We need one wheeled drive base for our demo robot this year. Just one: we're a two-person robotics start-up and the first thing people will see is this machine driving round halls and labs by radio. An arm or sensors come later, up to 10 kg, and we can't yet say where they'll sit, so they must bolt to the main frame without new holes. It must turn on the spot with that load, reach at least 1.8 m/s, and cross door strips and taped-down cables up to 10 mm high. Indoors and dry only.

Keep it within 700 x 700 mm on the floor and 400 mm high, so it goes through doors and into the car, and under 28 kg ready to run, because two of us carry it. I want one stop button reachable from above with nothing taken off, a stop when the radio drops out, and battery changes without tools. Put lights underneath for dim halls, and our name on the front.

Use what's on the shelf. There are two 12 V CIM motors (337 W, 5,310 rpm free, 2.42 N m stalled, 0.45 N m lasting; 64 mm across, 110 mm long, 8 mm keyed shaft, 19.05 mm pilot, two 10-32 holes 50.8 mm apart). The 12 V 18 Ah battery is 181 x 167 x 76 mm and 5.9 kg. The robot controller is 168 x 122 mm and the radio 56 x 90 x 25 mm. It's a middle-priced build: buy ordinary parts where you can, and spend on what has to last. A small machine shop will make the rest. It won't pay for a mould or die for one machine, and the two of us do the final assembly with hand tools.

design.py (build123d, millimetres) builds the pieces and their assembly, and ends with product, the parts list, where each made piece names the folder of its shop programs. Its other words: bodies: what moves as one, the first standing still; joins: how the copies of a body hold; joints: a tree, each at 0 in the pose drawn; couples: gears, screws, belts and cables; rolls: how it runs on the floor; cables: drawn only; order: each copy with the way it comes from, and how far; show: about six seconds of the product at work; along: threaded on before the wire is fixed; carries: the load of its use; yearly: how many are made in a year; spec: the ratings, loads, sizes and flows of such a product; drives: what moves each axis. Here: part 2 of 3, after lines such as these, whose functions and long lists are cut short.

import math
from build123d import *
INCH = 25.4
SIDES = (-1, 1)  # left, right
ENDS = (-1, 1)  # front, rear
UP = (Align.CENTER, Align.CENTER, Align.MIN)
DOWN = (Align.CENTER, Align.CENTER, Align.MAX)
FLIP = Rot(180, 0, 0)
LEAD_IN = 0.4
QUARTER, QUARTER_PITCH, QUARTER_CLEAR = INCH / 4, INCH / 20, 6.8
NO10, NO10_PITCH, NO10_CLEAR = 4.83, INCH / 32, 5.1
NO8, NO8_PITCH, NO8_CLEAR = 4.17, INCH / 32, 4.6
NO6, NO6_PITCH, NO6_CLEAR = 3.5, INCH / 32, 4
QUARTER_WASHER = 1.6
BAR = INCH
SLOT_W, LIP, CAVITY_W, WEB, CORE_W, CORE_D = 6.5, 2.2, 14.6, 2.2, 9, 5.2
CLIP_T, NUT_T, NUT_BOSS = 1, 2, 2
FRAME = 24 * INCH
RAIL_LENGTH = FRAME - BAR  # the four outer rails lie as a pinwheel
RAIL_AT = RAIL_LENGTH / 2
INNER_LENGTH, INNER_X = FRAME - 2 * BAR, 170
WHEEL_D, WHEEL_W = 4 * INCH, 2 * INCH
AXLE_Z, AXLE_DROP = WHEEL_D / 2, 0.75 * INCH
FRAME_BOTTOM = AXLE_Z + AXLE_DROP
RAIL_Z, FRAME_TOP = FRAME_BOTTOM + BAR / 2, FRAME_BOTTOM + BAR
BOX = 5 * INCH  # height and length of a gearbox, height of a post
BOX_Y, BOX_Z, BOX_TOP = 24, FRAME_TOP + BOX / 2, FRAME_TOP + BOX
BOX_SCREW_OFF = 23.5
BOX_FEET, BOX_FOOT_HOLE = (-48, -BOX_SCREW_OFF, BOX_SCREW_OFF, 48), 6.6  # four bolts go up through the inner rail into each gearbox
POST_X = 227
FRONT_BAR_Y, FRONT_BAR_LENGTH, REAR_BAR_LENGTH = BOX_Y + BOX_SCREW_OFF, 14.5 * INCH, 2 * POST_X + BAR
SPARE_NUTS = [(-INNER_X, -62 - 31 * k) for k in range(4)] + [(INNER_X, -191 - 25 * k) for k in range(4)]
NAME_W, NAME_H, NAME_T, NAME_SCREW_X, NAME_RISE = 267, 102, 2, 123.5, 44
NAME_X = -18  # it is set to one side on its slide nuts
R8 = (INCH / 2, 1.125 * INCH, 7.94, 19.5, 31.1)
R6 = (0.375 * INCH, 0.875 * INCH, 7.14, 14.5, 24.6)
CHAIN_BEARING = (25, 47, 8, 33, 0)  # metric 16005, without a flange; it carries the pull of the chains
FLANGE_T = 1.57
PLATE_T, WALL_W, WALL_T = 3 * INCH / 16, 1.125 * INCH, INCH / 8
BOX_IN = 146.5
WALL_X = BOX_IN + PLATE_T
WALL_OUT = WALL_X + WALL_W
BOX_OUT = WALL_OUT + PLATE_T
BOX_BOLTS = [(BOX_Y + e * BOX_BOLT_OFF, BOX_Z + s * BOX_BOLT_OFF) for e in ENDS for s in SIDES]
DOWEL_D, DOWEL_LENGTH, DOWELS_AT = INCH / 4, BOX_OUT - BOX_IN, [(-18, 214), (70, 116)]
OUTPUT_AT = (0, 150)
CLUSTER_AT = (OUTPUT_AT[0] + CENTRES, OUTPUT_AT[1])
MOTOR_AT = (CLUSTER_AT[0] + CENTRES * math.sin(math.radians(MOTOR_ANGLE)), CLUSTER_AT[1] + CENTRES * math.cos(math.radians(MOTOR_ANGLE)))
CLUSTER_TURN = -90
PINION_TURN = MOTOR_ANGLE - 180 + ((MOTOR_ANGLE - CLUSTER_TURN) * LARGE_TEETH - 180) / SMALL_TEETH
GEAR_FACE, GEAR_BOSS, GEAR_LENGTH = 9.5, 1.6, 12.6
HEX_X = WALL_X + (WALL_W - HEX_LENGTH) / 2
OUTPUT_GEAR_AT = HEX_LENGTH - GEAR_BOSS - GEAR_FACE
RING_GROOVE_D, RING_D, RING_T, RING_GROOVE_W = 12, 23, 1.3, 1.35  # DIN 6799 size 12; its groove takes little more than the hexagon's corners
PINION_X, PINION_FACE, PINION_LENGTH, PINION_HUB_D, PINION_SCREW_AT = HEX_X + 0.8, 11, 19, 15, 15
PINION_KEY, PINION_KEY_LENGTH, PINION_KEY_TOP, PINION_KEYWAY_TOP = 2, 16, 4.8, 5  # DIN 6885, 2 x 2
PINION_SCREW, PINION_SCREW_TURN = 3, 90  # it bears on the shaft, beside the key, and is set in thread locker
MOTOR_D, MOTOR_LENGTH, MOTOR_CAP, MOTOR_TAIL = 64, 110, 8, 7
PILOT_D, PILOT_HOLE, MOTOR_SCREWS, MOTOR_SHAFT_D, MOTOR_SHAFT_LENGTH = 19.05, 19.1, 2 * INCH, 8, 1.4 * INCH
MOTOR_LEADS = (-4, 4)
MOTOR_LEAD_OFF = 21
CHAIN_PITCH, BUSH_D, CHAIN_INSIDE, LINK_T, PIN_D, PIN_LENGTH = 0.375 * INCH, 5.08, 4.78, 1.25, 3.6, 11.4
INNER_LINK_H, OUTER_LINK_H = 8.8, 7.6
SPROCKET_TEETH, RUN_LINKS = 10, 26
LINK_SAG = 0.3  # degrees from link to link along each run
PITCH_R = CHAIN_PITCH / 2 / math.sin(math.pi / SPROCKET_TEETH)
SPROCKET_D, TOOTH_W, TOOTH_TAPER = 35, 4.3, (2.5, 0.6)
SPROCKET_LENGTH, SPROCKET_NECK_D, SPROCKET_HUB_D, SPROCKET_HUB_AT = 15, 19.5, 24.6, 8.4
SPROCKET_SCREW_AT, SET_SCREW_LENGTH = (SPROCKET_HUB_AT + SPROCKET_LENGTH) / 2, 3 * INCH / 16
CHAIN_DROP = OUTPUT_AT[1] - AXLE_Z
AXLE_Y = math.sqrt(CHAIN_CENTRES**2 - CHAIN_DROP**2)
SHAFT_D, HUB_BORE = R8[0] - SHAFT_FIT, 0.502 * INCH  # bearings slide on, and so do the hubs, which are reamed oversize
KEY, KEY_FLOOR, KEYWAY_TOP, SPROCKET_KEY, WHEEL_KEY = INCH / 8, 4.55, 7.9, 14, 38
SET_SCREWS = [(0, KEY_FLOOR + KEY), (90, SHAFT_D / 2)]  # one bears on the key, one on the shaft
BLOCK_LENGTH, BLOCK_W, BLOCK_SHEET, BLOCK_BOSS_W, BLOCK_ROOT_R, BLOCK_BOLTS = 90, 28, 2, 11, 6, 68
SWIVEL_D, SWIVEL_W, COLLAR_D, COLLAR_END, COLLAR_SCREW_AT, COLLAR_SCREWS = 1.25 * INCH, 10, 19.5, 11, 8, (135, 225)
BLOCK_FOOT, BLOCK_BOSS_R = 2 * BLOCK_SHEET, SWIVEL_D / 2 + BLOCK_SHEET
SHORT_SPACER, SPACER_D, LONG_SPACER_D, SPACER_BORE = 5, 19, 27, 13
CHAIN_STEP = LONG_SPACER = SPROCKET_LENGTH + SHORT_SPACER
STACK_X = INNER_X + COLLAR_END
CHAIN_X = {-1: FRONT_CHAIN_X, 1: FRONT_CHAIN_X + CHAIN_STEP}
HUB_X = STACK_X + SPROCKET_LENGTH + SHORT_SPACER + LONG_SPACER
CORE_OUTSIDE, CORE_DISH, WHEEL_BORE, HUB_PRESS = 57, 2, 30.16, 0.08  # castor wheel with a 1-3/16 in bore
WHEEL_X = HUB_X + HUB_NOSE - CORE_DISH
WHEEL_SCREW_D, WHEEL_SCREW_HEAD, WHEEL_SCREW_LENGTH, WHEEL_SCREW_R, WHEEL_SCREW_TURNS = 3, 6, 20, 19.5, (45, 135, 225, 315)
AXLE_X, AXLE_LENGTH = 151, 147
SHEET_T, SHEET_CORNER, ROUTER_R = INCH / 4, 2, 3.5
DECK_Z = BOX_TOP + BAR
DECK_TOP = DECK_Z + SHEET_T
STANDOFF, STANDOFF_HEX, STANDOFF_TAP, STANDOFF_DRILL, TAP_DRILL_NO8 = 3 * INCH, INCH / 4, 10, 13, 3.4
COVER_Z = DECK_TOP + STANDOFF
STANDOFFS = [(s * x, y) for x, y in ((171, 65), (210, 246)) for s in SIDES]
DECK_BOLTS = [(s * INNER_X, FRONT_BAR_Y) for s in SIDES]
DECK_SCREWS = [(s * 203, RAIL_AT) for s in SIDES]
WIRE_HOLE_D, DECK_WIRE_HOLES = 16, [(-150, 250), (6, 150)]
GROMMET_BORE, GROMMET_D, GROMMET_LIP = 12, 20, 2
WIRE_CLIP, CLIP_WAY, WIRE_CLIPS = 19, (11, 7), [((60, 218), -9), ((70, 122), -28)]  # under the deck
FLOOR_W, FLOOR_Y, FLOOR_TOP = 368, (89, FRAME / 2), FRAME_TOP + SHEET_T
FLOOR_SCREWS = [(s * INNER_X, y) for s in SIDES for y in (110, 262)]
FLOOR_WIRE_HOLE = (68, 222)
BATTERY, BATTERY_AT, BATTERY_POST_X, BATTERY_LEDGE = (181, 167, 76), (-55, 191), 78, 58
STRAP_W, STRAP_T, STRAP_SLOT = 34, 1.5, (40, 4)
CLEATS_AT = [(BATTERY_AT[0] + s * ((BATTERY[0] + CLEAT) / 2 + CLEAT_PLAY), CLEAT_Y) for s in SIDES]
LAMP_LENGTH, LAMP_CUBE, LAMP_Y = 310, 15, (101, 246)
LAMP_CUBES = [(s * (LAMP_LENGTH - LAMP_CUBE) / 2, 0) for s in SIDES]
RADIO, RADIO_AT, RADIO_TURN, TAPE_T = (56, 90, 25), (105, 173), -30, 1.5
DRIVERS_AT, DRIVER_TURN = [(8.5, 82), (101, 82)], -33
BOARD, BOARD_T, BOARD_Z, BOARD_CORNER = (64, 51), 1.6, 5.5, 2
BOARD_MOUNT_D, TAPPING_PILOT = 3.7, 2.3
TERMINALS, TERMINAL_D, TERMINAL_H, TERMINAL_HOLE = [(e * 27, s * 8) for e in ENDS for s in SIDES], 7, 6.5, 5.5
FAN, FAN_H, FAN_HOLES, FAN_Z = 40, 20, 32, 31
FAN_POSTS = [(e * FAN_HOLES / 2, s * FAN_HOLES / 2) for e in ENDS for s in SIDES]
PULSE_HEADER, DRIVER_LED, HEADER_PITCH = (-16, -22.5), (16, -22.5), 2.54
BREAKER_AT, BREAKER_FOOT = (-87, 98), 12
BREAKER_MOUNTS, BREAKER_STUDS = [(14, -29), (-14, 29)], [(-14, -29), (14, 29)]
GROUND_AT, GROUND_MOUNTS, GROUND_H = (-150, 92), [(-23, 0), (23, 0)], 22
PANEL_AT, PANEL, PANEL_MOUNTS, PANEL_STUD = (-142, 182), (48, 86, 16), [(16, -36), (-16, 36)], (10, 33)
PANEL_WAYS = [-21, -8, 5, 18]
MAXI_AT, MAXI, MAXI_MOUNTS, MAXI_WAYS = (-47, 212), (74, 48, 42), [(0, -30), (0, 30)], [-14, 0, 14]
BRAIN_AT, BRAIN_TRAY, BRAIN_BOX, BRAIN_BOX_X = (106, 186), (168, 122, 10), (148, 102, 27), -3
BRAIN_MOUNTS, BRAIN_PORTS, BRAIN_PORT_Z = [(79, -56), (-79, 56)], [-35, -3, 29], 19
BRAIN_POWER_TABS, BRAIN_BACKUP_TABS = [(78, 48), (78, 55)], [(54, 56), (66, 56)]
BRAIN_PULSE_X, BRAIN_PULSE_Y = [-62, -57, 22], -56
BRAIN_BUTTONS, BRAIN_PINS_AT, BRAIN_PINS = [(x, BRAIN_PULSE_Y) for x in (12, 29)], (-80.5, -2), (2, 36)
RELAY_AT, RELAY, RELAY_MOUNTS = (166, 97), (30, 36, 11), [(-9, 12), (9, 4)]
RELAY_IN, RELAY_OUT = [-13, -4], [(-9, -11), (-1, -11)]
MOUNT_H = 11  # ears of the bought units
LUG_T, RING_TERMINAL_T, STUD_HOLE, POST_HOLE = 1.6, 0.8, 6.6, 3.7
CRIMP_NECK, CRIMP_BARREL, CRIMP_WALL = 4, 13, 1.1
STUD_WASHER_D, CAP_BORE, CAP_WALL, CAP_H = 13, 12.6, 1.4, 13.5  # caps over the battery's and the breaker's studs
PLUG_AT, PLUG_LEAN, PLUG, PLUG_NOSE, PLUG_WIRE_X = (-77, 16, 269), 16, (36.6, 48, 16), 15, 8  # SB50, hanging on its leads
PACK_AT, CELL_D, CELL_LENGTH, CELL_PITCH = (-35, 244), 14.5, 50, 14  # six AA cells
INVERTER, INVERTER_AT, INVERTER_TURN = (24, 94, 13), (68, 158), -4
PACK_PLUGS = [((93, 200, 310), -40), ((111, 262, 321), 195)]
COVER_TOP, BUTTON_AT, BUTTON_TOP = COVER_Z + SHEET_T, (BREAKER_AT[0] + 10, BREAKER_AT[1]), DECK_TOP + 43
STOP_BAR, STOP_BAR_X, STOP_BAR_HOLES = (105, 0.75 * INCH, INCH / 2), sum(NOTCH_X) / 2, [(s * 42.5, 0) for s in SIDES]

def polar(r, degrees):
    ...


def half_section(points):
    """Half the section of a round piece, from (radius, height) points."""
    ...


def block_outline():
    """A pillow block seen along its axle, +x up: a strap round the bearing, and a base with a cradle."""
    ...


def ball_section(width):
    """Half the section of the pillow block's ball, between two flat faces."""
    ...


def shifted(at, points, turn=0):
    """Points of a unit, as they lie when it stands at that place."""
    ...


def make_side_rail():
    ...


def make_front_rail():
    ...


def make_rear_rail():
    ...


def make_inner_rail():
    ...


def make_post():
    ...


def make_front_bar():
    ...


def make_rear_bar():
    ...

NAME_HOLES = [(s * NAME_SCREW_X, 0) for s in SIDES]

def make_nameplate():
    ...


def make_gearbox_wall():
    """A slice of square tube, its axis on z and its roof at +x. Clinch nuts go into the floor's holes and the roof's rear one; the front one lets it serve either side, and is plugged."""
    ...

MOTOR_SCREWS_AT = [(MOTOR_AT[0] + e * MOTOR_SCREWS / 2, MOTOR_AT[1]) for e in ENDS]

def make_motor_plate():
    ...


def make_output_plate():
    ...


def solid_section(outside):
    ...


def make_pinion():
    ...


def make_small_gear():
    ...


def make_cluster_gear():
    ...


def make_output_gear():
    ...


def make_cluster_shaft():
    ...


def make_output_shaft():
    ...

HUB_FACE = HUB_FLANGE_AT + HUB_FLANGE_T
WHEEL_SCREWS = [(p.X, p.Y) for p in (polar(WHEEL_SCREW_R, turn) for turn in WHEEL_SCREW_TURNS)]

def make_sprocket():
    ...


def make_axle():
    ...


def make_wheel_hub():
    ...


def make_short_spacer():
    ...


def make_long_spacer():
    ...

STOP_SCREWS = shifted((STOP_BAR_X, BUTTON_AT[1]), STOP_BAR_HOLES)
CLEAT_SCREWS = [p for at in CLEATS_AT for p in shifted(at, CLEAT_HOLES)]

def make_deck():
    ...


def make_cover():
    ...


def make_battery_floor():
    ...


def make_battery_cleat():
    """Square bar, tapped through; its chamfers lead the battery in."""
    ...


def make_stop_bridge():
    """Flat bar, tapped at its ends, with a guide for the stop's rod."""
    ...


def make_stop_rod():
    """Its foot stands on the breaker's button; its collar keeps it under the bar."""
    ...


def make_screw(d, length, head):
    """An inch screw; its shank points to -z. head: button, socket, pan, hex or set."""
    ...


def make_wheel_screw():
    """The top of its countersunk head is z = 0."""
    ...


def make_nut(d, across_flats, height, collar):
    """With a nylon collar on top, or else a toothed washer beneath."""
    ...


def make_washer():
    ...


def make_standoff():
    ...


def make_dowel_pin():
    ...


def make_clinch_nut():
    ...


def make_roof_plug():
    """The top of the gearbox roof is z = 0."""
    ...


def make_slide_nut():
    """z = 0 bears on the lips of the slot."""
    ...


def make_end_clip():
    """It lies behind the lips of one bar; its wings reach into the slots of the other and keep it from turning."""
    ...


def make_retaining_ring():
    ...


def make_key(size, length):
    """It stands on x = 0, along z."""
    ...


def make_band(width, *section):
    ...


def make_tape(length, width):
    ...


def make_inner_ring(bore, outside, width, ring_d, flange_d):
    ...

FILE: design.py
def make_outer_ring(bore, outside, width, ring_d, flange_d):
    """With its balls and sunken shields; the flange lies on z = 0."""
    r, race, shield, sunk = outside / 2, outside / 2 - 2, ring_d / 2 + 0.1, 0.4
    rim = [(flange_d / 2, 0), (flange_d / 2, FLANGE_T), (r, FLANGE_T)] if flange_d else [(r - 0.3, 0), (r, 0.3)]
    with BuildPart() as part:
        revolve(half_section([(race, 0), *rim, (r, width - 0.3), (r - 0.3, width), (race, width), (race, width - sunk), (shield, width - sunk), (shield, sunk), (race, sunk)]), Axis.Z)
    return part.part


def make_pillow_block():
    """The axle is on z, the rail at +x."""
    with BuildPart() as part:
        extrude(block_outline(), BLOCK_BOSS_W / 2, both=True)
        with Locations((AXLE_DROP - BLOCK_FOOT / 2, 0, 0)):
            Box(BLOCK_FOOT, BLOCK_LENGTH, BLOCK_W)
        revolve(ball_section(BLOCK_BOSS_W), Axis.Z, mode=Mode.SUBTRACT)
        with Locations(*[(AXLE_DROP, e * BLOCK_BOLTS / 2, 0) for e in ENDS]):
            Cylinder(QUARTER_CLEAR / 2, 4 * BLOCK_FOOT, rotation=(0, 90, 0), mode=Mode.SUBTRACT)
    return part.part


def make_axle_bearing_outer():
    """Ball-shaped outside, with its balls and sunken seals."""
    with BuildPart() as part:
        revolve(ball_section(SWIVEL_W), Axis.Z)
        Cylinder(COLLAR_D / 2 + 0.1, SWIVEL_W, mode=Mode.SUBTRACT)
        with Locations(*[(0, 0, e * SWIVEL_W / 2) for e in ENDS]):
            Cylinder(SWIVEL_D / 2 - 3, 2 * LEAD_IN, mode=Mode.SUBTRACT)
    return part.part


COLLAR_TAPS = [Rot(0, 0, turn) * Pos(0, 0, COLLAR_SCREW_AT) * Rot(0, 90, 0) for turn in COLLAR_SCREWS]


def make_axle_bearing_inner():
    """It runs on toward +z as the collar."""
    with BuildPart() as part:
        with Locations((0, 0, -SWIVEL_W / 2)):
            add(make_inner_ring(R8[0], SWIVEL_D, SWIVEL_W / 2 + COLLAR_END, COLLAR_D, 0))
        with Locations(*COLLAR_TAPS):
            Cylinder(NO8 / 2, COLLAR_D / 2, align=UP, mode=Mode.SUBTRACT)
    return part.part


def make_motor_cap():
    """The motor's face is z = 0, its shaft points to +z."""
    r = MOTOR_D / 2
    with BuildPart() as part:
        revolve(half_section([(4.05, 3), (PILOT_D / 2, 3), (PILOT_D / 2, 0), (r - 3.5, 0), (r - 3.5, -1.2), (r, -2), (r, -MOTOR_CAP), (r - 3, -MOTOR_CAP), (r - 3, -MOTOR_CAP - 2), (4.05, -MOTOR_CAP - 2)]), Axis.Z)
        with Locations(*[(0, e * MOTOR_SCREWS / 2, 0) for e in ENDS]):
            Cylinder(NO10 / 2, 9, align=DOWN, mode=Mode.SUBTRACT)
    return part.part


def make_motor_can():
    """The steel can, lined with two magnets."""
    with BuildPart() as part:
        with BuildSketch(Plane.XY.offset(-MOTOR_CAP)):
            Circle(MOTOR_D / 2)
            Circle(MOTOR_D / 2 - 3, mode=Mode.SUBTRACT)
        extrude(amount=MOTOR_CAP + MOTOR_TAIL - MOTOR_LENGTH)
        with BuildSketch(Plane.XY.offset(-20)):
            Circle(MOTOR_D / 2 - 3)
            Circle(21.5, mode=Mode.SUBTRACT)
            Rectangle(MOTOR_D, 18, mode=Mode.SUBTRACT)
        extrude(amount=-56)
    return part.part


def make_motor_tail():
    """The tail cap with its bearing boss, tie-bolt heads, lead holes and two brush holders; the leads leave at +y."""
    r, face, back = MOTOR_D / 2, MOTOR_TAIL - MOTOR_LENGTH, -MOTOR_LENGTH
    with BuildPart() as part:
        revolve(half_section([(0, back - 3.5), (10.5, back - 3.5), (14, back), (r - 1.2, back), (r, back + 1.2), (r, face), (r - 3, face), (r - 3, face + 2), (4.05, face + 2), (4.05, back), (0, back)]), Axis.Z)
        with Locations(*[(e * 25, 0, back) for e in ENDS]):
            Cylinder(4.5, 3, align=UP, mode=Mode.SUBTRACT)
            with Locations((0, 0, 0.8)):
                Cylinder(3.4, 2.2, align=UP)
        with Locations(*[(x, MOTOR_LEAD_OFF, back) for x in MOTOR_LEADS]):
            Cylinder(2.2, 5, align=UP, mode=Mode.SUBTRACT)
        with Locations(*[(0, e * 18.6, face + 2) for e in ENDS]):
            Box(8, 15, 12, align=UP)
    return part.part


def make_motor_rotor():
    """Keyed shaft, slotted armature, winding heads and commutator."""
    r = MOTOR_SHAFT_D / 2 - 0.005
    with BuildPart() as part:
        revolve(solid_section([(r, 1 - MOTOR_LENGTH), (r, -100), (11, -100), (11, -87), (18, -83), (18, -73), (21, -73), (21, -23), (18, -23), (18, -15), (13, -12), (r, -12), (r, MOTOR_SHAFT_LENGTH - LEAD_IN), (r - LEAD_IN, MOTOR_SHAFT_LENGTH)]), Axis.Z)
        with BuildSketch(Plane.XY.offset(-23)):
            with PolarLocations(20, 12):
                Rectangle(4, 2)
        extrude(amount=-50, mode=Mode.SUBTRACT)
        with BuildSketch(Plane.YZ.offset(PINION_KEY_TOP - PINION_KEY)):
            with Locations((0, PINION_X - BOX_IN + PINION_LENGTH / 2)):
                SlotOverall(PINION_KEY_LENGTH, PINION_KEY, rotation=90)
        extrude(amount=PINION_KEY, mode=Mode.SUBTRACT)
    return part.part


def chain_pins():
    """Centres of the pins round the loop; the driving sprocket is at the origin, +x is up, and the wheel lies toward +y."""
    step, wheel = 360 / SPROCKET_TEETH, Vector(-CHAIN_DROP, AXLE_Y)
    heading, pins = math.degrees(math.atan2(wheel.Y, wheel.X)), []
    for centre, first, way in ((Vector(0, 0), step - 180, 1), (wheel, step, -1)):
        pins += [centre + polar(PITCH_R, first + k * step) for k in range(SPROCKET_TEETH // 2 + 1)]
        for k in range(RUN_LINKS - 1):
            pins.append(pins[-1] + polar(way * CHAIN_PITCH, heading + way * LINK_SAG * ((RUN_LINKS - 1) / 2 - k)))
    return pins


def link_outline(height):
    r, end = height / 2, CHAIN_PITCH / 2
    x, y = end - r * math.sin(math.radians(25)), r * math.cos(math.radians(25))
    with BuildSketch() as sketch:
        with BuildLine():
            for way in (-1, 1):
                ThreePointArc((way * x, y), (way * (end + r), 0), (way * x, -y))
                ThreePointArc((-x, way * y), (0, way * 0.76 * r), (x, way * y))
        make_face()
    return sketch.sketch


def make_chain():
    pins = chain_pins()
    links = [Location((a + b) / 2, math.degrees(math.atan2((b - a).Y, (b - a).X))) for a, b in zip(pins, pins[1:] + pins[:1])]
    with BuildPart() as part:
        with Locations(*pins):
            Cylinder(PIN_D / 2, PIN_LENGTH)
            Cylinder(BUSH_D / 2, CHAIN_INSIDE)
        for layer, height in enumerate((INNER_LINK_H, OUTER_LINK_H)):
            with BuildSketch(*[Plane.XY.offset(z - LINK_T / 2) for z in (s * (CHAIN_INSIDE / 2 + (layer + 0.5) * LINK_T) for s in SIDES)]):
                with Locations(*links[layer::2]):
                    add(link_outline(height))
            extrude(amount=LINK_T, dir=(0, 0, 1))
    return part.part


def make_wheel_tread():
    r, side, shoulder = WHEEL_D / 2, 1.2, WHEEL_D / 2 - 3.2
    with BuildPart() as part:
        with BuildSketch(Plane.XZ) as section:
            with BuildLine():
                Polyline((shoulder, WHEEL_W - side - 1), (CORE_OUTSIDE / 2, WHEEL_W - side), (CORE_OUTSIDE / 2, side), (shoulder, side + 1))
                ThreePointArc((shoulder, side + 1), (r, WHEEL_W / 2), (shoulder, WHEEL_W - side - 1))
            make_face()
            fillet(section.vertices().group_by(Axis.X)[-1], 5)
        revolve(axis=Axis.Z)
    return part.part


def make_wheel_core():
    """Each face is dished inside the rim; the screws' pilot holes are drilled through the hub's flange once that is pressed home."""
    r = CORE_OUTSIDE / 2
    face = [(WHEEL_BORE / 2, CORE_DISH), (r - 4.5, CORE_DISH), (r - 3, 0), (r - 0.6, 0), (r, 0.6)]
    with BuildPart() as part:
        revolve(half_section([*face, *[(x, WHEEL_W - z) for x, z in face[::-1]]]), Axis.Z)
        with Locations(*[(x, y, WHEEL_W - CORE_DISH) for x, y in WHEEL_SCREWS]):
            Cylinder(TAPPING_PILOT / 2, WHEEL_SCREW_LENGTH, align=DOWN, mode=Mode.SUBTRACT)
    return part.part


# ---------------------------------------------------------------- bought: electrics


def make_fan():
    with BuildPart() as part:
        for z in (0, FAN_H - 2.5):
            with BuildSketch(Plane.XY.offset(z)):
                RectangleRounded(FAN, FAN, 4)
            extrude(amount=2.5)
        Cylinder(FAN / 2 - 0.1, FAN_H, align=UP)
        with Locations(*FAN_POSTS):
            Cylinder(3.4, FAN_H, align=UP)
            Cylinder(1.7, FAN_H, align=UP, mode=Mode.SUBTRACT)
        Cylinder(FAN / 2 - 1.2, FAN_H, align=UP, mode=Mode.SUBTRACT)
        Cylinder(10, FAN_H - 1, align=UP)
        for turn in (45, -45):
            Box(FAN - 2, 2.5, 2, rotation=(0, 0, turn), align=UP)
        with PolarLocations(13.8, 7):
            with Locations((0, 0, 11)):
                Box(8.6, 15, 0.9, rotation=(55, 0, 0))
    return part.part


def make_terminal_post():
    with BuildPart() as part:
        Cylinder(TERMINAL_D / 2, TERMINAL_H, align=UP)
        Cylinder(TERMINAL_HOLE / 2 - 0.05, BOARD_T, align=DOWN)
        with Locations((0, 0, TERMINAL_H)):
            Hole(NO6 / 2)
    return part.part


def make_crimp(hole_d, t, wire_d):
    """A ring terminal: its tongue lies on z = 0 round the origin, and the wire leaves along +x."""
    r, neck = wire_d / 2 + CRIMP_WALL, hole_d + CRIMP_NECK
    with BuildPart() as part:
        with BuildSketch():
            Circle(hole_d / 2 + 2.6)
            Rectangle(neck + 2, wire_d, align=(Align.MIN, Align.CENTER))
            Circle(hole_d / 2, mode=Mode.SUBTRACT)
        extrude(amount=t)
        with BuildSketch(Plane.YZ.offset(neck)):
            with Locations((0, r)):
                Circle(r)
        extrude(amount=CRIMP_BARREL)
        with BuildSketch(Plane.YZ.offset(neck + CRIMP_BARREL)):
            with Locations((0, r)):
                Circle(wire_d / 2 + 0.1)
        extrude(amount=-3, mode=Mode.SUBTRACT)
    return part.part


def make_stud_cap():
    r = CAP_BORE / 2
    with BuildPart() as part:
        Cylinder(r + CAP_WALL, CAP_H, align=UP)
        fillet(part.edges().group_by(Axis.Z)[-1], CAP_WALL)
        Cylinder(r, CAP_H - CAP_WALL, align=UP, mode=Mode.SUBTRACT)
    return part.part


def make_grommet():
    """Its groove takes a sheet that lies on z = 0."""
    bore, hole, rim = GROMMET_BORE / 2, WIRE_HOLE_D / 2, GROMMET_D / 2
    with BuildPart() as part:
        revolve(half_section([(bore, -GROMMET_LIP), (hole, -GROMMET_LIP), (rim, 0), (hole, 0), (hole, SHEET_T), (rim, SHEET_T), (hole, SHEET_T + GROMMET_LIP), (bore, SHEET_T + GROMMET_LIP)]), Axis.Z)
    return part.part


def make_wire_clip():
    """It sticks under z = 0; two wires run through it along x."""
    with BuildPart() as part:
        Box(WIRE_CLIP, WIRE_CLIP, TAPE_T, align=DOWN)
        with Locations((0, 0, -TAPE_T)):
            Box(6, CLIP_WAY[0] + 3, CLIP_WAY[1] + 1.5, align=DOWN)
            Box(6, *CLIP_WAY, align=DOWN, mode=Mode.SUBTRACT)
    return part.part


ATO_FUSE, MAXI_FUSE = (19, 5, 12, 9.3, 5.2, 6.5), (29, 8, 21, 16.3, 8, 12)  # body; pitch, width and length of the blades
TAB, PUSH_ON_LENGTH = (6.3, 0.8, 7), 20  # 1/4 in blade terminals
CONTACT_GRIP = 0.04
TAB_SLIT = TAB[1] - CONTACT_GRIP


def make_push_on(wire_d):
    with BuildPart() as part:
        with BuildSketch():
            RectangleRounded(8.4, 4, 1)
        extrude(amount=10)
        with Locations((0, 0, 10)):
            Cylinder(2.7, PUSH_ON_LENGTH - 10, align=UP)
        Box(TAB[0], TAB_SLIT, TAB[2], align=UP, mode=Mode.SUBTRACT)
        with Locations((0, 0, PUSH_ON_LENGTH)):
            Cylinder(wire_d / 2 + 0.15, 3, align=DOWN, mode=Mode.SUBTRACT)
    return part.part


HEADER_PIN, PIN_SOCKET, SERVO_PLUG_H = (0.64, 0.64, 6), (0.6, 0.6, 6), 14
HEADER_PINS = [(k * HEADER_PITCH, 0) for k in (-1, 0, 1)]


def make_pin_header():
    with BuildPart() as part:
        Box(3 * HEADER_PITCH, HEADER_PITCH, HEADER_PITCH, align=UP)
        with Locations(*[(x, y, HEADER_PITCH) for x, y in HEADER_PINS]):
            Box(*HEADER_PIN, align=UP)
    return part.part


def make_servo_plug():
    with BuildPart() as part:
        Box(3 * HEADER_PITCH, HEADER_PITCH, SERVO_PLUG_H, align=UP)
        with Locations(*HEADER_PINS):
            Box(*PIN_SOCKET, align=UP, mode=Mode.SUBTRACT)
    return part.part


def make_breaker():
    """Two ears, each with a stud and a mounting hole, and the body with its ridge and reset lever."""
    with BuildPart() as part:
        with BuildSketch():
            RectangleRounded(48, 74, 6)
        extrude(amount=BREAKER_FOOT)
        with BuildSketch():
            RectangleRounded(48, 40, 4)
        extrude(amount=30)
        with BuildSketch(Plane.XY.offset(30)):
            SlotOverall(46, 15)
            with Locations((-8, -9)):
                Rectangle(20, 4)
        extrude(amount=8)
        with GridLocations(39, 31, 2, 2):
            Cylinder(2.6, 31, align=UP)
        with Locations(*BREAKER_STUDS):
            Cylinder(QUARTER / 2, BREAKER_FOOT + 13, align=UP)
        with Locations(*BREAKER_MOUNTS):
            Cylinder(QUARTER_CLEAR / 2, BREAKER_FOOT, align=UP, mode=Mode.SUBTRACT)
    return part.part


def make_breaker_button():
    with BuildPart() as part:
        Box(7, 8, 5, align=UP)
        fillet(part.edges().group_by(Axis.Z)[-1], 1)
    return part.part


def make_ground_base():
    with BuildPart() as part:
        with BuildSketch():
            SlotOverall(60, 15)
        extrude(amount=MOUNT_H)
        Cylinder(18, MOUNT_H + 3, align=UP)
        Cylinder(8, GROUND_H, align=UP)
        with Locations(*GROUND_MOUNTS):
            Cylinder(NO6_CLEAR / 2, MOUNT_H, align=UP, mode=Mode.SUBTRACT)
    return part.part


def make_ground_stud():
    with BuildPart() as part:
        Cylinder(7, 2, align=UP)
        Cylinder(QUARTER / 2, 24, align=UP)
    return part.part


def make_fuse_panel():
    """Four ways for blade fuses, a tab beside each, and a feed stud."""
    with BuildPart() as part:
        with BuildSketch():
            RectangleRounded(*PANEL[:2], 4)
        extrude(amount=MOUNT_H)
        with Locations((8, -1.5)):
            Box(26, 54, PANEL[2], align=UP)
        with Locations(*[(8, y, PANEL[2]) for y in PANEL_WAYS]):
            with GridLocations(ATO_FUSE[3], 1, 2, 1):
                Box(ATO_FUSE[4], TAB_SLIT, ATO_FUSE[5], align=DOWN, mode=Mode.SUBTRACT)
        with Locations(*[(-15, y, MOUNT_H) for y in PANEL_WAYS]):
            Box(*TAB, align=UP)
        with Locations(PANEL_STUD):
            Cylinder(6, PANEL[2] + 8, align=UP)
            Cylinder(QUARTER / 2, PANEL[2] + 22, align=UP)
        with Locations(*PANEL_MOUNTS):
            Cylinder(NO6_CLEAR / 2, MOUNT_H, align=UP, mode=Mode.SUBTRACT)
    return part.part


def blades(pitch, width):
    """The two blades of a fuse, side by side along x."""
    with BuildSketch() as sketch:
        with GridLocations(pitch, 1, 2, 1):
            Rectangle(width, TAB[1])
    return sketch.sketch


def make_blade_fuse(length, thick, high, pitch, width, depth):
    with BuildPart() as part:
        Box(length, thick, high, align=UP)
        with Locations((0, 0, high)):
            Box(length + 1, thick + 1, 1.5, align=DOWN)
        extrude(blades(pitch, width), -depth)
    return part.part


MAXI_FLOOR, MAXI_CLIP_H, MAXI_WIRE_Z = 5, 13, 12


def make_maxi_case():
    """A clear base and lid; the wires enter by holes in its ends."""
    with BuildPart() as part:
        Box(*MAXI, align=UP)
        chamfer(part.edges().group_by(Axis.Z)[-1], 2.5)
        with BuildSketch():
            SlotOverall(MAXI[1] + 24, 12, rotation=90)
        extrude(amount=MOUNT_H)
        with Locations((0, 0, MAXI_FLOOR)):
            Box(MAXI[0] - 4, MAXI[1] - 4, MAXI[2] - MAXI_FLOOR - 2, align=UP, mode=Mode.SUBTRACT)
        with Locations(*[(MAXI[0] / 2, y, MAXI_WIRE_Z) for y in MAXI_WAYS]):
            Cylinder(2.6, 6, rotation=(0, 90, 0), mode=Mode.SUBTRACT)
        with Locations((-MAXI[0] / 2, MAXI_WAYS[0], MAXI_WIRE_Z)):
            Cylinder(4.3, 6, rotation=(0, 90, 0), mode=Mode.SUBTRACT)
        with Locations(*MAXI_MOUNTS):
            Cylinder(NO6_CLEAR / 2, MOUNT_H, align=UP, mode=Mode.SUBTRACT)
    return part.part


def make_maxi_contact(width):
    """A gilt block on one side of the fuses, slit for the fuses' blades, with a clamp screw."""
    with BuildPart() as part:
        with Locations((2, 0, 0)):
            Box(MAXI[0] / 2 - 4, width, MAXI_CLIP_H, align=(Align.MIN, Align.CENTER, Align.MIN))
        with Locations(*[(0, y, MAXI_CLIP_H) for y in MAXI_WAYS if abs(y) < width / 2]):
            with Locations((MAXI_FUSE[3] / 2, 0, 0)):
                Box(MAXI_FUSE[4], TAB_SLIT, MAXI_FUSE[5], align=DOWN, mode=Mode.SUBTRACT)
            with Locations((26, 0, 0)):
                Cylinder(3.5, 6, align=UP)
    return part.part


def make_brain_case():
    """The robot controller: a tray whose ledges carry tabs and pin rows, under a hollow lid."""
    with BuildPart() as part:
        Box(*BRAIN_TRAY, align=UP)
        with Locations((BRAIN_BOX_X, 0, 0)):
            Box(*BRAIN_BOX, align=UP)
        chamfer(part.edges().group_by(Axis.Z)[-1], 1)
        with Locations((BRAIN_BOX_X, 0, 2)):
            Box(BRAIN_BOX[0] - 4, BRAIN_BOX[1] - 4, BRAIN_BOX[2] - 4, align=UP, mode=Mode.SUBTRACT)
        with Locations(*[(x, y, BRAIN_TRAY[2]) for x, y in BRAIN_POWER_TABS + BRAIN_BACKUP_TABS]):
            Box(*TAB, align=UP)
        with Locations(*[(x, BRAIN_PULSE_Y + y, BRAIN_TRAY[2]) for x in BRAIN_PULSE_X for y, _ in HEADER_PINS]):
            Box(*HEADER_PIN, align=UP)
        with Locations(*[(BRAIN_BOX_X + BRAIN_BOX[0] / 2, y, BRAIN_PORT_Z) for y in BRAIN_PORTS]):
            Box(5, 19, 9, mode=Mode.SUBTRACT)
        with Locations(*BRAIN_MOUNTS):
            Cylinder(4.5, MOUNT_H, align=UP)
            Cylinder(NO6_CLEAR / 2, MOUNT_H, align=UP, mode=Mode.SUBTRACT)
    return part.part


def make_brain_board():
    """With its master and user processors, regulator and capacitors"""
    with BuildPart() as part:
        Box(BRAIN_BOX[0] - 4, BRAIN_BOX[1] - 4, BOARD_T, align=UP)
        with Locations((-30, 0, BOARD_T), (15, 0, BOARD_T)):
            Box(14, 14, 1.2, align=UP)
        with Locations((50, 30, BOARD_T)):
            Box(10, 15, 4.5, align=UP)
        with Locations((30, 36, BOARD_T), (18, 36, BOARD_T)):
            Cylinder(5, 12, align=UP)
    return part.part


def make_brain_button():
    with BuildPart() as part:
        Box(6, 6, 3, align=UP)
        Cylinder(1.75, 5, align=UP)
    return part.part


def make_brain_pins():
    """The rows of pins for sensors, on the left ledge."""
    with BuildPart() as part:
        Box(*[count * HEADER_PITCH for count in BRAIN_PINS], 1, align=UP)
        with GridLocations(HEADER_PITCH, HEADER_PITCH, *BRAIN_PINS):
            Box(*HEADER_PIN[:2], HEADER_PIN[2] + 1, align=UP)
    return part.part


def d_shell(z, grip=0):
    with BuildSketch(Plane.XY.offset(z)) as sketch:
        Trapezoid(17, 8 - grip, 80)
        fillet(sketch.vertices(), 2)
    return sketch.sketch


def make_serial_socket():
    """DE-9, on z = 0, with its two jack posts."""
    with BuildPart() as part:
        Box(31, 12.5, 1.5, align=UP)
        extrude(d_shell(1.5), 6)
        with Locations(*[(e * 12.5, 0) for e in ENDS]):
            Cylinder(2.5, 7.5, align=UP)
    return part.part


SERIAL_PLUG_LENGTH = 50


def make_serial_plug():
    with BuildPart() as part:
        with BuildSketch():
            RectangleRounded(32, 15, 3)
        extrude(amount=24)
        with BuildSketch(Plane.XY.offset(24)):
            RectangleRounded(32, 15, 3)
        with BuildSketch(Plane.XY.offset(38)):
            RectangleRounded(16, 12, 3)
        loft()
        Cylinder(4.5, SERIAL_PLUG_LENGTH, align=UP)
        extrude(d_shell(0, CONTACT_GRIP), 6, mode=Mode.SUBTRACT)
        with Locations(*[(e * 12.5, 0) for e in ENDS]):
            Cylinder(2.5, 6, align=UP, mode=Mode.SUBTRACT)
    return part.part


def make_radio():
    """The aerial points to -y."""
    with BuildPart() as part:
        Box(*RADIO, align=UP)
        fillet(part.edges().filter_by(Axis.Y), 3)
        with Locations((0, 0, 2)):
            Box(RADIO[0] - 6, RADIO[1] - 4, RADIO[2] - 4, align=UP, mode=Mode.SUBTRACT)
        with Locations((0, RADIO[1] / 2, RADIO[2] / 2)):
            Box(19, 5, 9, mode=Mode.SUBTRACT)
        with Locations(Plane.XZ.offset(RADIO[1] / 2) * Pos(-15, 10)):
            Cone(4.5, 3, 52, align=UP)
    return part.part


def make_radio_board():
    """With the screening can of its transceiver"""
    with BuildPart() as part:
        Box(RADIO[0] - 6, RADIO[1] - 4, BOARD_T, align=UP)
        with Locations((0, -10, BOARD_T)):
            Box(36, 44, 6, align=UP)
    return part.part


def make_relay():
    with BuildPart() as part:
        Box(*RELAY, align=UP)
        fillet(part.edges().filter_by(Axis.Z), 2)
        with Locations(*[(RELAY[0] / 2, y, RELAY[2] / 2) for y in RELAY_IN]):
            Box(TAB[2], TAB[0], TAB[1], align=(Align.MIN, Align.CENTER, Align.CENTER))
        with Locations(*[(x, y, RELAY[2]) for x, y in RELAY_OUT]):
            Box(*TAB, rotation=(0, 0, 90), align=UP)
        with Locations(*RELAY_MOUNTS):
            Cylinder(NO6_CLEAR / 2, RELAY[2], align=UP, mode=Mode.SUBTRACT)
    return part.part


def make_battery():
    with BuildPart() as part:
        Box(*BATTERY, align=UP)
        with Locations(*[(s * BATTERY_POST_X, BATTERY[1] / 2, BATTERY_LEDGE) for s in SIDES]):
            Box(26, 36, BATTERY[2], align=UP, mode=Mode.SUBTRACT)
            with Locations((0, -9, 0)):
                Cylinder(QUARTER / 2, 12, align=UP)
    return part.part


def make_battery_plug():
    """One of two like halves; they meet at the origin, and its wires leave toward -y."""
    w, length, t = PLUG
    back = PLUG_NOSE / 2 - length
    with BuildPart() as part:
        with Locations((0, back, 0)):
            Box(w - 1.6, length - PLUG_NOSE, t, align=(Align.CENTER, Align.MIN, Align.CENTER))
        fillet(part.edges().filter_by(Axis.Y), 2)
        Box(w, PLUG_NOSE, t / 2, align=UP)
        Box(9, PLUG_NOSE, t / 2 + 1, align=UP)
        with BuildSketch(*[Plane.XY.offset(z) for z in (t / 2 - 1, -t / 2)]):
            with Locations((0, back + 16)):
                SlotOverall(10, 2.5, rotation=90)
                with Locations(*[(s * x, 0) for s in SIDES for x in (6.5, 13)]):
                    SlotOverall(5, 2, rotation=90)
        extrude(amount=1, mode=Mode.SUBTRACT)
        with Locations((0, back + 10, 0)):
            with GridLocations(w - 1.6, 4, 2, 4):
                Box(1.2, 1.5, t, mode=Mode.SUBTRACT)  # finger grips
        with Locations((0, back + 6.5), (0, back + 25.5)):
            Cylinder(1.85, t, mode=Mode.SUBTRACT)
        with Locations(*[(s * PLUG_WIRE_X, back, 0) for s in SIDES]):
            Cylinder(4.2, 12, rotation=(90, 0, 0), mode=Mode.SUBTRACT)
    return part.part


def make_lamp():
    with BuildPart() as part:
        Cylinder(5.5, LAMP_LENGTH, rotation=(0, 90, 0))
        with Locations(*LAMP_CUBES):
            Box(LAMP_CUBE, LAMP_CUBE, LAMP_CUBE)
    return part.part


def make_inverter():
    with BuildPart() as part:
        with BuildSketch(Plane.XZ):
            RectangleRounded(INVERTER[0], INVERTER[2], 4)
        extrude(amount=INVERTER[1] / 2 - 0.3, both=True)
    return part.part


def make_backup_pack():
    with BuildPart() as part:
        with BuildSketch(Plane.XZ):
            with GridLocations(CELL_PITCH, 1, 6, 1):
                Circle(CELL_D / 2)
            Rectangle(5 * CELL_PITCH, CELL_D / 2, align=(Align.CENTER, Align.MIN))
        extrude(amount=CELL_LENGTH / 2, both=True)
    return part.part


PACK_PLUG, PACK_NOSE, PACK_POLES = (24, 13, 9), (12, 10.4, 6.4), [(0, s * 2.7) for s in SIDES]  # plus, minus
PACK_PLAY, PACK_KEY = 0.4, 2  # play and key of the nose in its shroud


def pack_nose(play=0):
    """The corners beside the plus pole are cut off, so that the two plugs join one way only."""
    with BuildSketch(Plane.YZ) as sketch:
        Rectangle(PACK_NOSE[1] + play, PACK_NOSE[2] + play)
        chamfer(sketch.vertices().group_by(Axis.X)[0], PACK_KEY)
    return sketch.sketch


def make_pack_plug():
    """It faces +x; its nose holds two contact sleeves."""
    with BuildPart() as part:
        Box(PACK_PLUG[0] / 2, *PACK_PLUG[1:], align=(Align.MAX, Align.CENTER, Align.CENTER))
        fillet(part.edges().filter_by(Axis.X), 1.5)
        extrude(pack_nose(), PACK_NOSE[0])
        with Locations(*[(PACK_NOSE[0], y) for _, y in PACK_POLES]):
            Cylinder(1, 2 * PACK_NOSE[0], rotation=(0, 90, 0), mode=Mode.SUBTRACT)
    return part.part


def make_backup_plug():
    """On the controller's lead. It faces +x; its shroud takes the nose of the pack's plug, on two pins."""
    with BuildPart() as part:
        Box(*PACK_PLUG)
        fillet(part.edges().filter_by(Axis.X), 1.5)
        with Locations((4, 0, -PACK_PLUG[2] / 2)):
            Box(9, 3, 2, align=DOWN)
        extrude(pack_nose(PACK_PLAY), PACK_NOSE[0], mode=Mode.SUBTRACT)
        with Locations(*PACK_POLES):
            Cylinder(1, 1.5 * PACK_NOSE[0], rotation=(0, 90, 0))
    return part.part


# ---------------------------------------------------------------- places


def across(side, x, at, turn=0, outward=1):
    """On the left or right side, x from the middle, at (y, z): a piece's z points outward or inward, its x is turned from upright toward the rear."""
    return Location(Plane((side * x, *at), (0, math.sin(math.radians(turn)), math.cos(math.radians(turn))), (side * outward, 0, 0)))


def facing(origin, along, normal):
    return Location(Plane(origin, along, normal))


def on_deck(at, z=0, turn=0):
    return Pos(*at, DECK_TOP + z) * Rot(0, 0, turn)


def plate_at(side, x):
    return facing((side * (x + PLATE_T / 2) - PLATE_T / 2, BOX_Y, BOX_Z), (0, 1, 0), (1, 0, 0))


PINWHEEL = [Rot(0, 0, turn) * Pos(BAR / 2, -RAIL_AT, RAIL_Z) for turn in (0, 90, 180, 270)]  # front, right, rear, left
# Butt joints: z points from the tapped end into the slot that takes the screw's head
BUTTS = [
    *[rail * facing((-RAIL_LENGTH / 2, 0, 0), (0, 1, 0), (-1, 0, 0)) for rail in PINWHEEL],
    *[facing((s * INNER_X, e * INNER_LENGTH / 2, RAIL_Z), (1, 0, 0), (0, e, 0)) for s in SIDES for e in ENDS],
    *[facing((s * POST_X, RAIL_AT, BOX_Z + e * BOX / 2), (1, 0, 0), (0, 0, e)) for s in SIDES for e in ENDS]]
CORNERS = [(s, e) for s in SIDES for e in ENDS]
BLOCKS = [(s, e, x, way) for s, e in CORNERS for x, way in ((INNER_X, 1), (RAIL_AT, -1))]
# Slide nuts: on the face of a bar, x along its slot, z out of it
BLOCK_NUTS = [facing((s * x, e * AXLE_Y + k * BLOCK_BOLTS / 2, FRAME_BOTTOM), (0, 1, 0), (0, 0, -1)) for s, e, x, _ in BLOCKS for k in ENDS]
FLOOR_NUTS = [facing((x, y, FRAME_TOP), (0, 1, 0), (0, 0, 1)) for x, y in FLOOR_SCREWS]
DECK_NUTS = [Pos(x, y, DECK_Z) for x, y in DECK_SCREWS]
NAME_NUTS = [facing((NAME_X + x, -FRAME / 2, RAIL_Z), (1, 0, 0), (0, -1, 0)) for x, _ in NAME_HOLES]
SPARE_NUT_Z = RAIL_Z + 11.6 / 2 + WEB / math.sqrt(2) + NUT_T  # lying on the slot's slopes

BOX_HOLDS = [facing((s * INNER_X, BOX_Y + y, FRAME_BOTTOM), (0, 1, 0), (0, 0, -1)) for s in SIDES for y in BOX_FEET]
WHEELS = [across(s, WHEEL_X, (e * AXLE_Y, AXLE_Z)) for s, e in CORNERS]
HUBS = [wheel * Pos(0, 0, HUB_X - WHEEL_X) for wheel in WHEELS]
SPROCKETS = [*[across(s, CHAIN_X[e] - TOOTH_W / 2, OUTPUT_AT) for s, e in CORNERS],
             *[across(s, CHAIN_X[e] + TOOTH_W / 2, (e * AXLE_Y, AXLE_Z), outward=-1) for s, e in CORNERS]]
MOTORS = [across(s, BOX_IN, MOTOR_AT, 90 + 90 * s) for s in SIDES]
PINIONS = [across(s, PINION_X, MOTOR_AT, PINION_TURN) for s in SIDES]
BOX_FACES = [(s, x, way) for s in SIDES for x, way in ((WALL_X + FLANGE_T, -1), (WALL_OUT - FLANGE_T, 1))]
OUTPUT_BEARINGS = [across(s, x, OUTPUT_AT, outward=way) for s, x, way in BOX_FACES]
CLUSTER_BEARINGS = [across(s, x, CLUSTER_AT, outward=way) for s, x, way in BOX_FACES]
PILLOWS = [across(s, x, (e * AXLE_Y, AXLE_Z), outward=way) for s, e, x, way in BLOCKS]
BEARING_SCREWS = [place * tap * Pos(0, 0, SHAFT_D / 2 + SET_SCREW_LENGTH) for place in PILLOWS for tap in COLLAR_TAPS]
RADIAL = Rot(0, 90, 0)
PINION_SCREWS = [p * Rot(0, 0, PINION_SCREW_TURN) * Pos(MOTOR_SHAFT_D / 2 + PINION_SCREW, 0, PINION_SCREW_AT) * RADIAL for p in PINIONS]
SPROCKET_SCREWS = [[p * Rot(0, 0, turn) * Pos(tip + SET_SCREW_LENGTH, 0, SPROCKET_SCREW_AT) * RADIAL for turn, tip in SET_SCREWS] for p in SPROCKETS]

DRIVERS = [on_deck(at, 0, DRIVER_TURN) for at in DRIVERS_AT]
DRIVER_POSTS = [driver * Pos(x, y, BOARD_Z + BOARD_T) * Rot(0, 0, 0 if x > 0 else 180) for driver in DRIVERS for x, y in TERMINALS]
DRIVER_CRIMPS = [post * Pos(0, 0, TERMINAL_H) for post in DRIVER_POSTS]
BATTERY_PLACE = Pos(*BATTERY_AT, FLOOR_TOP)
BATTERY_LUGS = [BATTERY_PLACE * Pos(s * BATTERY_POST_X, BATTERY[1] / 2 - 9, BATTERY_LEDGE) * Rot(0, 0, 90 - 90 * s) for s in SIDES]  # minus, plus
BREAKER_LUGS = [on_deck(at, BREAKER_FOOT, turn) for at, turn in zip(shifted(BREAKER_AT, BREAKER_STUDS), (-95, 135))]
GROUND_LUG = on_deck(GROUND_AT, GROUND_H + 2, -35)
GROUND_CRIMPS = [on_deck(GROUND_AT, GROUND_H + 2 + LUG_T + k * RING_TERMINAL_T, turn) for k, turn in enumerate((46, 94, 142, 190))]
PANEL_CRIMP = on_deck(PANEL_AT, PANEL[2] + 8) * Pos(*PANEL_STUD) * Rot(0, 0, 35)
PANEL_TABS = [on_deck(PANEL_AT, MOUNT_H) * Pos(-15, y) for y in PANEL_WAYS[:2]]
PANEL_FUSES = [on_deck(PANEL_AT, PANEL[2]) * Pos(8, y) for y in PANEL_WAYS[:2]]
BRAIN = on_deck(BRAIN_AT)
BRAIN_TABS = [BRAIN * Pos(x, y, BRAIN_TRAY[2]) for x, y in BRAIN_POWER_TABS + BRAIN_BACKUP_TABS]
BRAIN_SOCKETS = [BRAIN * facing((BRAIN_BOX_X + BRAIN_BOX[0] / 2, y, BRAIN_PORT_Z), (0, 1, 0), (1, 0, 0)) for y in BRAIN_PORTS]
RELAY_TABS = [*[on_deck(RELAY_AT) * facing((RELAY[0] / 2, y, RELAY[2] / 2), (0, 1, 0), (1, 0, 0)) for y in RELAY_IN],
              *[on_deck(RELAY_AT) * Pos(x, y, RELAY[2]) * Rot(0, 0, 90) for x, y in RELAY_OUT]]
HEADERS = [driver * Pos(*PULSE_HEADER, BOARD_Z + BOARD_T) for driver in DRIVERS]
SERVO_PLUGS = [*[BRAIN * Pos(x, BRAIN_PULSE_Y, BRAIN_TRAY[2]) * Rot(0, 0, 90) for x in BRAIN_PULSE_X],
               *[header * Pos(0, 0, HEADER_PITCH) for header in HEADERS]]
RADIO_PLACE = Pos(*RADIO_AT, FLOOR_TOP + TAPE_T) * Rot(0, 0, RADIO_TURN)
RADIO_SOCKET = RADIO_PLACE * facing((0, RADIO[1] / 2, RADIO[2] / 2), (-1, 0, 0), (0, 1, 0))
SERIAL_PLUGS = [socket * Pos(0, 0, 1.5) for socket in (BRAIN_SOCKETS[0], RADIO_SOCKET)]

PLUG_HALVES = [Pos(*PLUG_AT) * Rot(0, PLUG_LEAN, 0) * facing((0, 0, 0), (-1, 0, 0), (0, -1, 0)) * half for half in (Location(), FLIP)]
LAMPS = [Pos(0, y, FRAME_TOP - TAPE_T - LAMP_CUBE / 2) for y in LAMP_Y]
PACK = Pos(*PACK_AT, COVER_Z - TAPE_T - CELL_D / 2)
INVERTERS = [Pos(*INVERTER_AT, COVER_Z - TAPE_T - INVERTER[2] / 2) * Rot(0, 0, INVERTER_TURN) * Pos(0, e * INVERTER[1] / 2) for e in ENDS]
PACK_PLUG_PLACES = [Pos(at) * Rot(0, 0, turn) for at, turn in PACK_PLUGS]
STUD_NUTS = [*[lug * Pos(0, 0, LUG_T) for lug in BATTERY_LUGS + BREAKER_LUGS], GROUND_CRIMPS[-1] * Pos(0, 0, RING_TERMINAL_T), PANEL_CRIMP * Pos(0, 0, RING_TERMINAL_T)]

# Wire, over its insulation
AWG6, AWG10, AWG12, AWG16, AWG22, SERVO_LEAD, SERIAL_LEAD = 7, 4.2, 3.4, 2.6, 1.6, 2.4, 5

# Inch screws: thread, pitch, length, head, name
SCREWS = {
    "Frame screw": (QUARTER, QUARTER_PITCH, INCH / 2, "button", "button head screw 1/4-20 x 1/2, with locking patch"),
    "Gearbox screw": (QUARTER, QUARTER_PITCH, 1.5 * INCH, "hex", "hexagon bolt 1/4-20 x 1-1/2, with locking patch"),
    "Nameplate screw": (QUARTER, QUARTER_PITCH, 5 * INCH / 16, "button", "button head screw 1/4-20 x 5/16, with locking patch"),
    "Breaker screw": (QUARTER, QUARTER_PITCH, 1.125 * INCH, "button", "button head screw 1/4-20 x 1-1/8"),
    "Block bolt": (QUARTER, QUARTER_PITCH, INCH / 2, "hex", "hexagon bolt 1/4-20 x 1/2, with locking patch"),
    "Deck bolt": (QUARTER, QUARTER_PITCH, 1.75 * INCH, "hex", "hexagon bolt 1/4-20 x 1-3/4, with locking patch"),
    "Corner bolt": (NO10, NO10_PITCH, 2 * INCH, "socket", "socket cap screw 10-32 x 2"),
    "Motor screw": (NO10, NO10_PITCH, INCH / 2, "button", "button head screw 10-32 x 1/2, with locking patch"),
    "Cleat screw": (NO10, NO10_PITCH, 0.625 * INCH, "button", "button head screw 10-32 x 5/8"),
    "Standoff screw": (NO8, NO8_PITCH, INCH / 2, "button", "button head screw 8-32 x 1/2, with locking patch"),
    "Sprocket set screw": (NO8, NO8_PITCH, SET_SCREW_LENGTH, "set", "set screw 8-32 x 3/16, with locking patch"),
    "Bearing set screw": (NO8, NO8_PITCH, SET_SCREW_LENGTH, "set", "set screw 8-32 x 3/16, with locking patch"),
    "Mounting screw": (NO6, NO6_PITCH, INCH, "pan", "pan head screw 6-32 x 1"),
    "Terminal screw": (NO6, NO6_PITCH, INCH / 4, "pan", "pan head screw 6-32 x 1/4")}
# Nuts: thread, pitch, across flats, height, nylon collar, name
NUTS = {
    "Stud nut": (QUARTER, QUARTER_PITCH, 11.1, 5.6, 0, "lock nut 1/4-20 with captive toothed washer"),
    "Breaker nut": (QUARTER, QUARTER_PITCH, 11.1, 7.9, 2.2, "nylon-insert nut 1/4-20"),
    "Corner nut": (NO10, NO10_PITCH, 9.5, 6, 2, "nylon-insert nut 10-32"),
    "Mounting nut": (NO6, NO6_PITCH, 7.9, 4.4, 1.5, "nylon-insert nut 6-32")}

if __name__ == "__main__":
    screw = {name: make_screw(d, length, head) for name, (d, _, length, head, _) in SCREWS.items()}
    nut = {name: make_nut(d, flats, height, collar) for name, (d, _, flats, height, collar, _) in NUTS.items()}

    def copies(piece, places):
        return [place * piece for place in places]

    def raised(places, z):
        return [place * Pos(0, 0, z) for place in places]

    def on_drivers(points, z):
        return [driver * Pos(x, y, z) for driver in DRIVERS for x, y in points]

    pack_bottom = COVER_Z - TAPE_T - CELL_D
    assembly = Compound(children=[
        PINWHEEL[0] * make_front_rail(),  # Front rail-1
        PINWHEEL[2] * make_rear_rail(),  # Rear rail-1
        *copies(make_side_rail(), [PINWHEEL[3], PINWHEEL[1]]),  # Side rail
        *copies(make_inner_rail(), [Pos(s * INNER_X, 0, RAIL_Z) * Rot(0, 0, 90) for s in SIDES]),  # Inner rail
        *copies(make_post(), [Pos(s * POST_X, RAIL_AT, BOX_Z) * RADIAL for s in SIDES]),  # Post
        Pos(0, FRONT_BAR_Y, BOX_TOP + BAR / 2) * make_front_bar(),  # Front bar-1
        Pos(0, RAIL_AT, BOX_TOP + BAR / 2) * make_rear_bar(),  # Rear bar-1
        *copies(make_end_clip(), BUTTS),  # End clip
        *copies(screw["Frame screw"], raised(BUTTS, LIP + CLIP_T) + raised(FLOOR_NUTS + DECK_NUTS, SHEET_T)),  # Frame screw
        *copies(make_slide_nut(), raised(BLOCK_NUTS + FLOOR_NUTS + DECK_NUTS + NAME_NUTS, -LIP)),  # Slide nut
        *copies(make_slide_nut(), [Pos(x, y, SPARE_NUT_Z) * Rot(0, 0, 90) for x, y in SPARE_NUTS]),  # Spare nut
        facing((NAME_X, -FRAME / 2, RAIL_Z), (1, 0, 0), (0, -1, 0)) * make_nameplate(),  # Nameplate-1
        *copies(screw["Nameplate screw"], raised(NAME_NUTS, NAME_T)),  # Nameplate screw
        *copies(make_gearbox_wall(), [across(s, WALL_X + WALL_W / 2, (BOX_Y, BOX_Z)) for s in SIDES]),  # Gearbox wall
        *copies(make_clinch_nut(), [Pos(x, y, BOX_TOP - WALL_T) * FLIP for x, y in DECK_BOLTS] + [p * FLIP for p in raised(BOX_HOLDS, -BAR - WALL_T)]),  # Clinch nut
        *copies(make_roof_plug(), [Pos(s * INNER_X, BOX_Y - BOX_SCREW_OFF, BOX_TOP) for s in SIDES]),  # Roof plug
        *copies(screw["Gearbox screw"], raised(BOX_HOLDS, QUARTER_WASHER)),  # Gearbox screw
        *copies(make_motor_plate(), [plate_at(s, BOX_IN) for s in SIDES]),  # Motor plate
        *copies(make_output_plate(), [plate_at(s, WALL_OUT) for s in SIDES]),  # Output plate
        *copies(make_dowel_pin(), [across(s, BOX_IN, at) for s in SIDES for at in DOWELS_AT]),  # Dowel pin
        *copies(screw["Corner bolt"], [across(s, BOX_OUT, at) for s in SIDES for at in BOX_BOLTS]),  # Corner bolt
        *copies(nut["Corner nut"], [across(s, BOX_IN, at, outward=-1) for s in SIDES for at in BOX_BOLTS]),  # Corner nut
        *copies(make_outer_ring(*R8), OUTPUT_BEARINGS[::2]),  # Output bearing outer
        *copies(make_inner_ring(*R8), OUTPUT_BEARINGS[::2]),  # Output bearing inner
        *copies(make_outer_ring(*CHAIN_BEARING), OUTPUT_BEARINGS[1::2]),  # Chain bearing outer
        *copies(make_inner_ring(*CHAIN_BEARING), OUTPUT_BEARINGS[1::2]),  # Chain bearing inner
        *copies(make_outer_ring(*R6), CLUSTER_BEARINGS),  # Cluster bearing outer
        *copies(make_inner_ring(*R6), CLUSTER_BEARINGS),  # Cluster bearing inner
        *copies(make_motor_cap(), MOTORS),  # Motor cap
        *copies(make_motor_can(), MOTORS),  # Motor can
        *copies(make_motor_tail(), MOTORS),  # Motor tail
        *copies(make_motor_rotor(), [across(s, BOX_IN, MOTOR_AT, PINION_TURN) for s in SIDES]),  # Motor rotor
        *copies(screw["Motor screw"], [across(s, WALL_X, at) for s in SIDES for at in MOTOR_SCREWS_AT]),  # Motor screw
        *copies(make_pinion(), PINIONS),  # Pinion
        *copies(make_key(PINION_KEY, PINION_KEY_LENGTH), [p * Pos(PINION_KEY_TOP - PINION_KEY, 0, PINION_LENGTH / 2) for p in PINIONS]),  # Pinion key
        *copies(make_screw(PINION_SCREW, PINION_SCREW, "set"), PINION_SCREWS),  # Pinion set screw
        *copies(make_cluster_shaft(), [across(s, HEX_X, CLUSTER_AT, CLUSTER_TURN) for s in SIDES]),  # Cluster shaft
        *copies(make_cluster_gear(), [across(s, HEX_X, CLUSTER_AT, CLUSTER_TURN) for s in SIDES]),  # Cluster gear
        *copies(make_small_gear(), [across(s, HEX_X + GEAR_LENGTH, CLUSTER_AT, CLUSTER_TURN) for s in SIDES]),  # Small gear
        *copies(make_output_shaft(), [across(s, HEX_X, OUTPUT_AT) for s in SIDES]),  # Output shaft
        *copies(make_output_gear(), [across(s, HEX_X + OUTPUT_GEAR_AT, OUTPUT_AT) for s in SIDES]),  # Output gear
        *copies(make_retaining_ring(), [across(s, HEX_X + OUTPUT_GEAR_AT - RING_T, OUTPUT_AT) for s in SIDES]),  # Retaining ring
        *copies(make_sprocket(), SPROCKETS),  # Sprocket
        *copies(make_key(KEY, SPROCKET_KEY), [p * Pos(KEY_FLOOR, 0, SPROCKET_LENGTH / 2) for p in SPROCKETS]),  # Sprocket key
        *copies(screw["Sprocket set screw"], [screw for pair in SPROCKET_SCREWS for screw in pair]),  # Sprocket set screw
        *copies(make_short_spacer(), raised(SPROCKETS[:4], -SHORT_SPACER)),  # Short spacer
        *copies(make_short_spacer(), [across(s, CHAIN_X[e] + TOOTH_W / 2, (e * AXLE_Y, AXLE_Z)) for s, e in CORNERS]),  # Short spacer
        *copies(make_long_spacer(), [across(s, HUB_X - LONG_SPACER if e < 0 else STACK_X, (e * AXLE_Y, AXLE_Z)) for s, e in CORNERS]),  # Long spacer
        *copies(make_chain(), [facing((s * CHAIN_X[e], *OUTPUT_AT), (0, 0, 1), (-e, 0, 0)) for s, e in CORNERS]),  # Chain
        *copies(make_axle(), raised(WHEELS, AXLE_X - WHEEL_X)),  # Axle
        *copies(make_wheel_hub(), HUBS),  # Wheel hub
        *copies(make_wheel_screw(), [hub * Pos(x, y, HUB_FACE) for hub in HUBS for x, y in WHEEL_SCREWS]),  # Wheel screw
        *copies(make_wheel_core(), WHEELS),  # Wheel core
        *copies(make_wheel_tread(), WHEELS),  # Wheel tread
        *copies(make_key(KEY, WHEEL_KEY), [p * Pos(KEY_FLOOR, 0, WHEEL_W / 2) for p in WHEELS]),  # Wheel key
        *copies(make_pillow_block(), PILLOWS),  # Pillow block
        *copies(make_axle_bearing_outer(), PILLOWS),  # Axle bearing outer
        *copies(make_axle_bearing_inner(), PILLOWS),  # Axle bearing inner
        *copies(screw["Bearing set screw"], BEARING_SCREWS),  # Bearing set screw
        *copies(make_washer(), raised(BLOCK_NUTS, BLOCK_FOOT) + [on_deck(at) for at in DECK_BOLTS] + BOX_HOLDS),  # Washer
        *copies(screw["Block bolt"], raised(BLOCK_NUTS, BLOCK_FOOT + QUARTER_WASHER)),  # Block bolt
        Pos(0, 0, FRAME_TOP) * make_battery_floor(),  # Battery floor-1
        *copies(make_battery_cleat(), [Pos(*at, FLOOR_TOP) for at in CLEATS_AT]),  # Battery cleat
        *copies(screw["Cleat screw"], [Pos(*at, FRAME_TOP) * FLIP for at in CLEAT_SCREWS] + [Pos(*at, COVER_Z) * FLIP for at in STOP_SCREWS]),  # Cleat screw
        BATTERY_PLACE * make_battery(),  # Battery-1
        BATTERY_PLACE * make_band(STRAP_W, -BATTERY[1] / 2, BATTERY[1] / 2, -SHEET_T, BATTERY[2], STRAP_T),  # Battery strap-1
        *copies(make_lamp(), LAMPS),  # Lamp
        *copies(make_tape(LAMP_CUBE, LAMP_CUBE), [p * Pos(x, y, LAMP_CUBE / 2) for p in LAMPS for x, y in LAMP_CUBES]),  # Lamp tape
        RADIO_PLACE * Pos(0, 0, -TAPE_T) * make_tape(44, 70),  # Radio tape-1
        RADIO_PLACE * make_radio(),  # Radio case-1
        RADIO_PLACE * Pos(0, 0, 6) * make_radio_board(),  # Radio board-1
        RADIO_SOCKET * make_serial_socket(),  # Radio socket-1
        Pos(0, 0, DECK_Z) * make_deck(),  # Deck-1
        *copies(make_grommet(), [Pos(*FLOOR_WIRE_HOLE, FRAME_TOP), *[Pos(*at, DECK_Z) for at in DECK_WIRE_HOLES]]),  # Grommet
        *copies(make_wire_clip(), [on_deck(at, -SHEET_T, turn) for at, turn in WIRE_CLIPS]),  # Wire clip
        *copies(screw["Deck bolt"], [on_deck(at, QUARTER_WASHER) for at in DECK_BOLTS]),  # Deck bolt
        *copies(make_standoff(), [on_deck(at) for at in STANDOFFS]),  # Standoff
        *copies(screw["Standoff screw"], [on_deck(at, -SHEET_T) * FLIP for at in STANDOFFS] + [on_deck(at, STANDOFF + SHEET_T) for at in STANDOFFS]),  # Standoff screw
        Pos(0, 0, COVER_Z) * make_cover(),  # Cover-1
        Pos(STOP_BAR_X, BUTTON_AT[1], COVER_TOP) * make_stop_bridge(),  # Stop bridge-1
        Pos(*BUTTON_AT, BUTTON_TOP) * make_stop_rod(),  # Stop rod-1
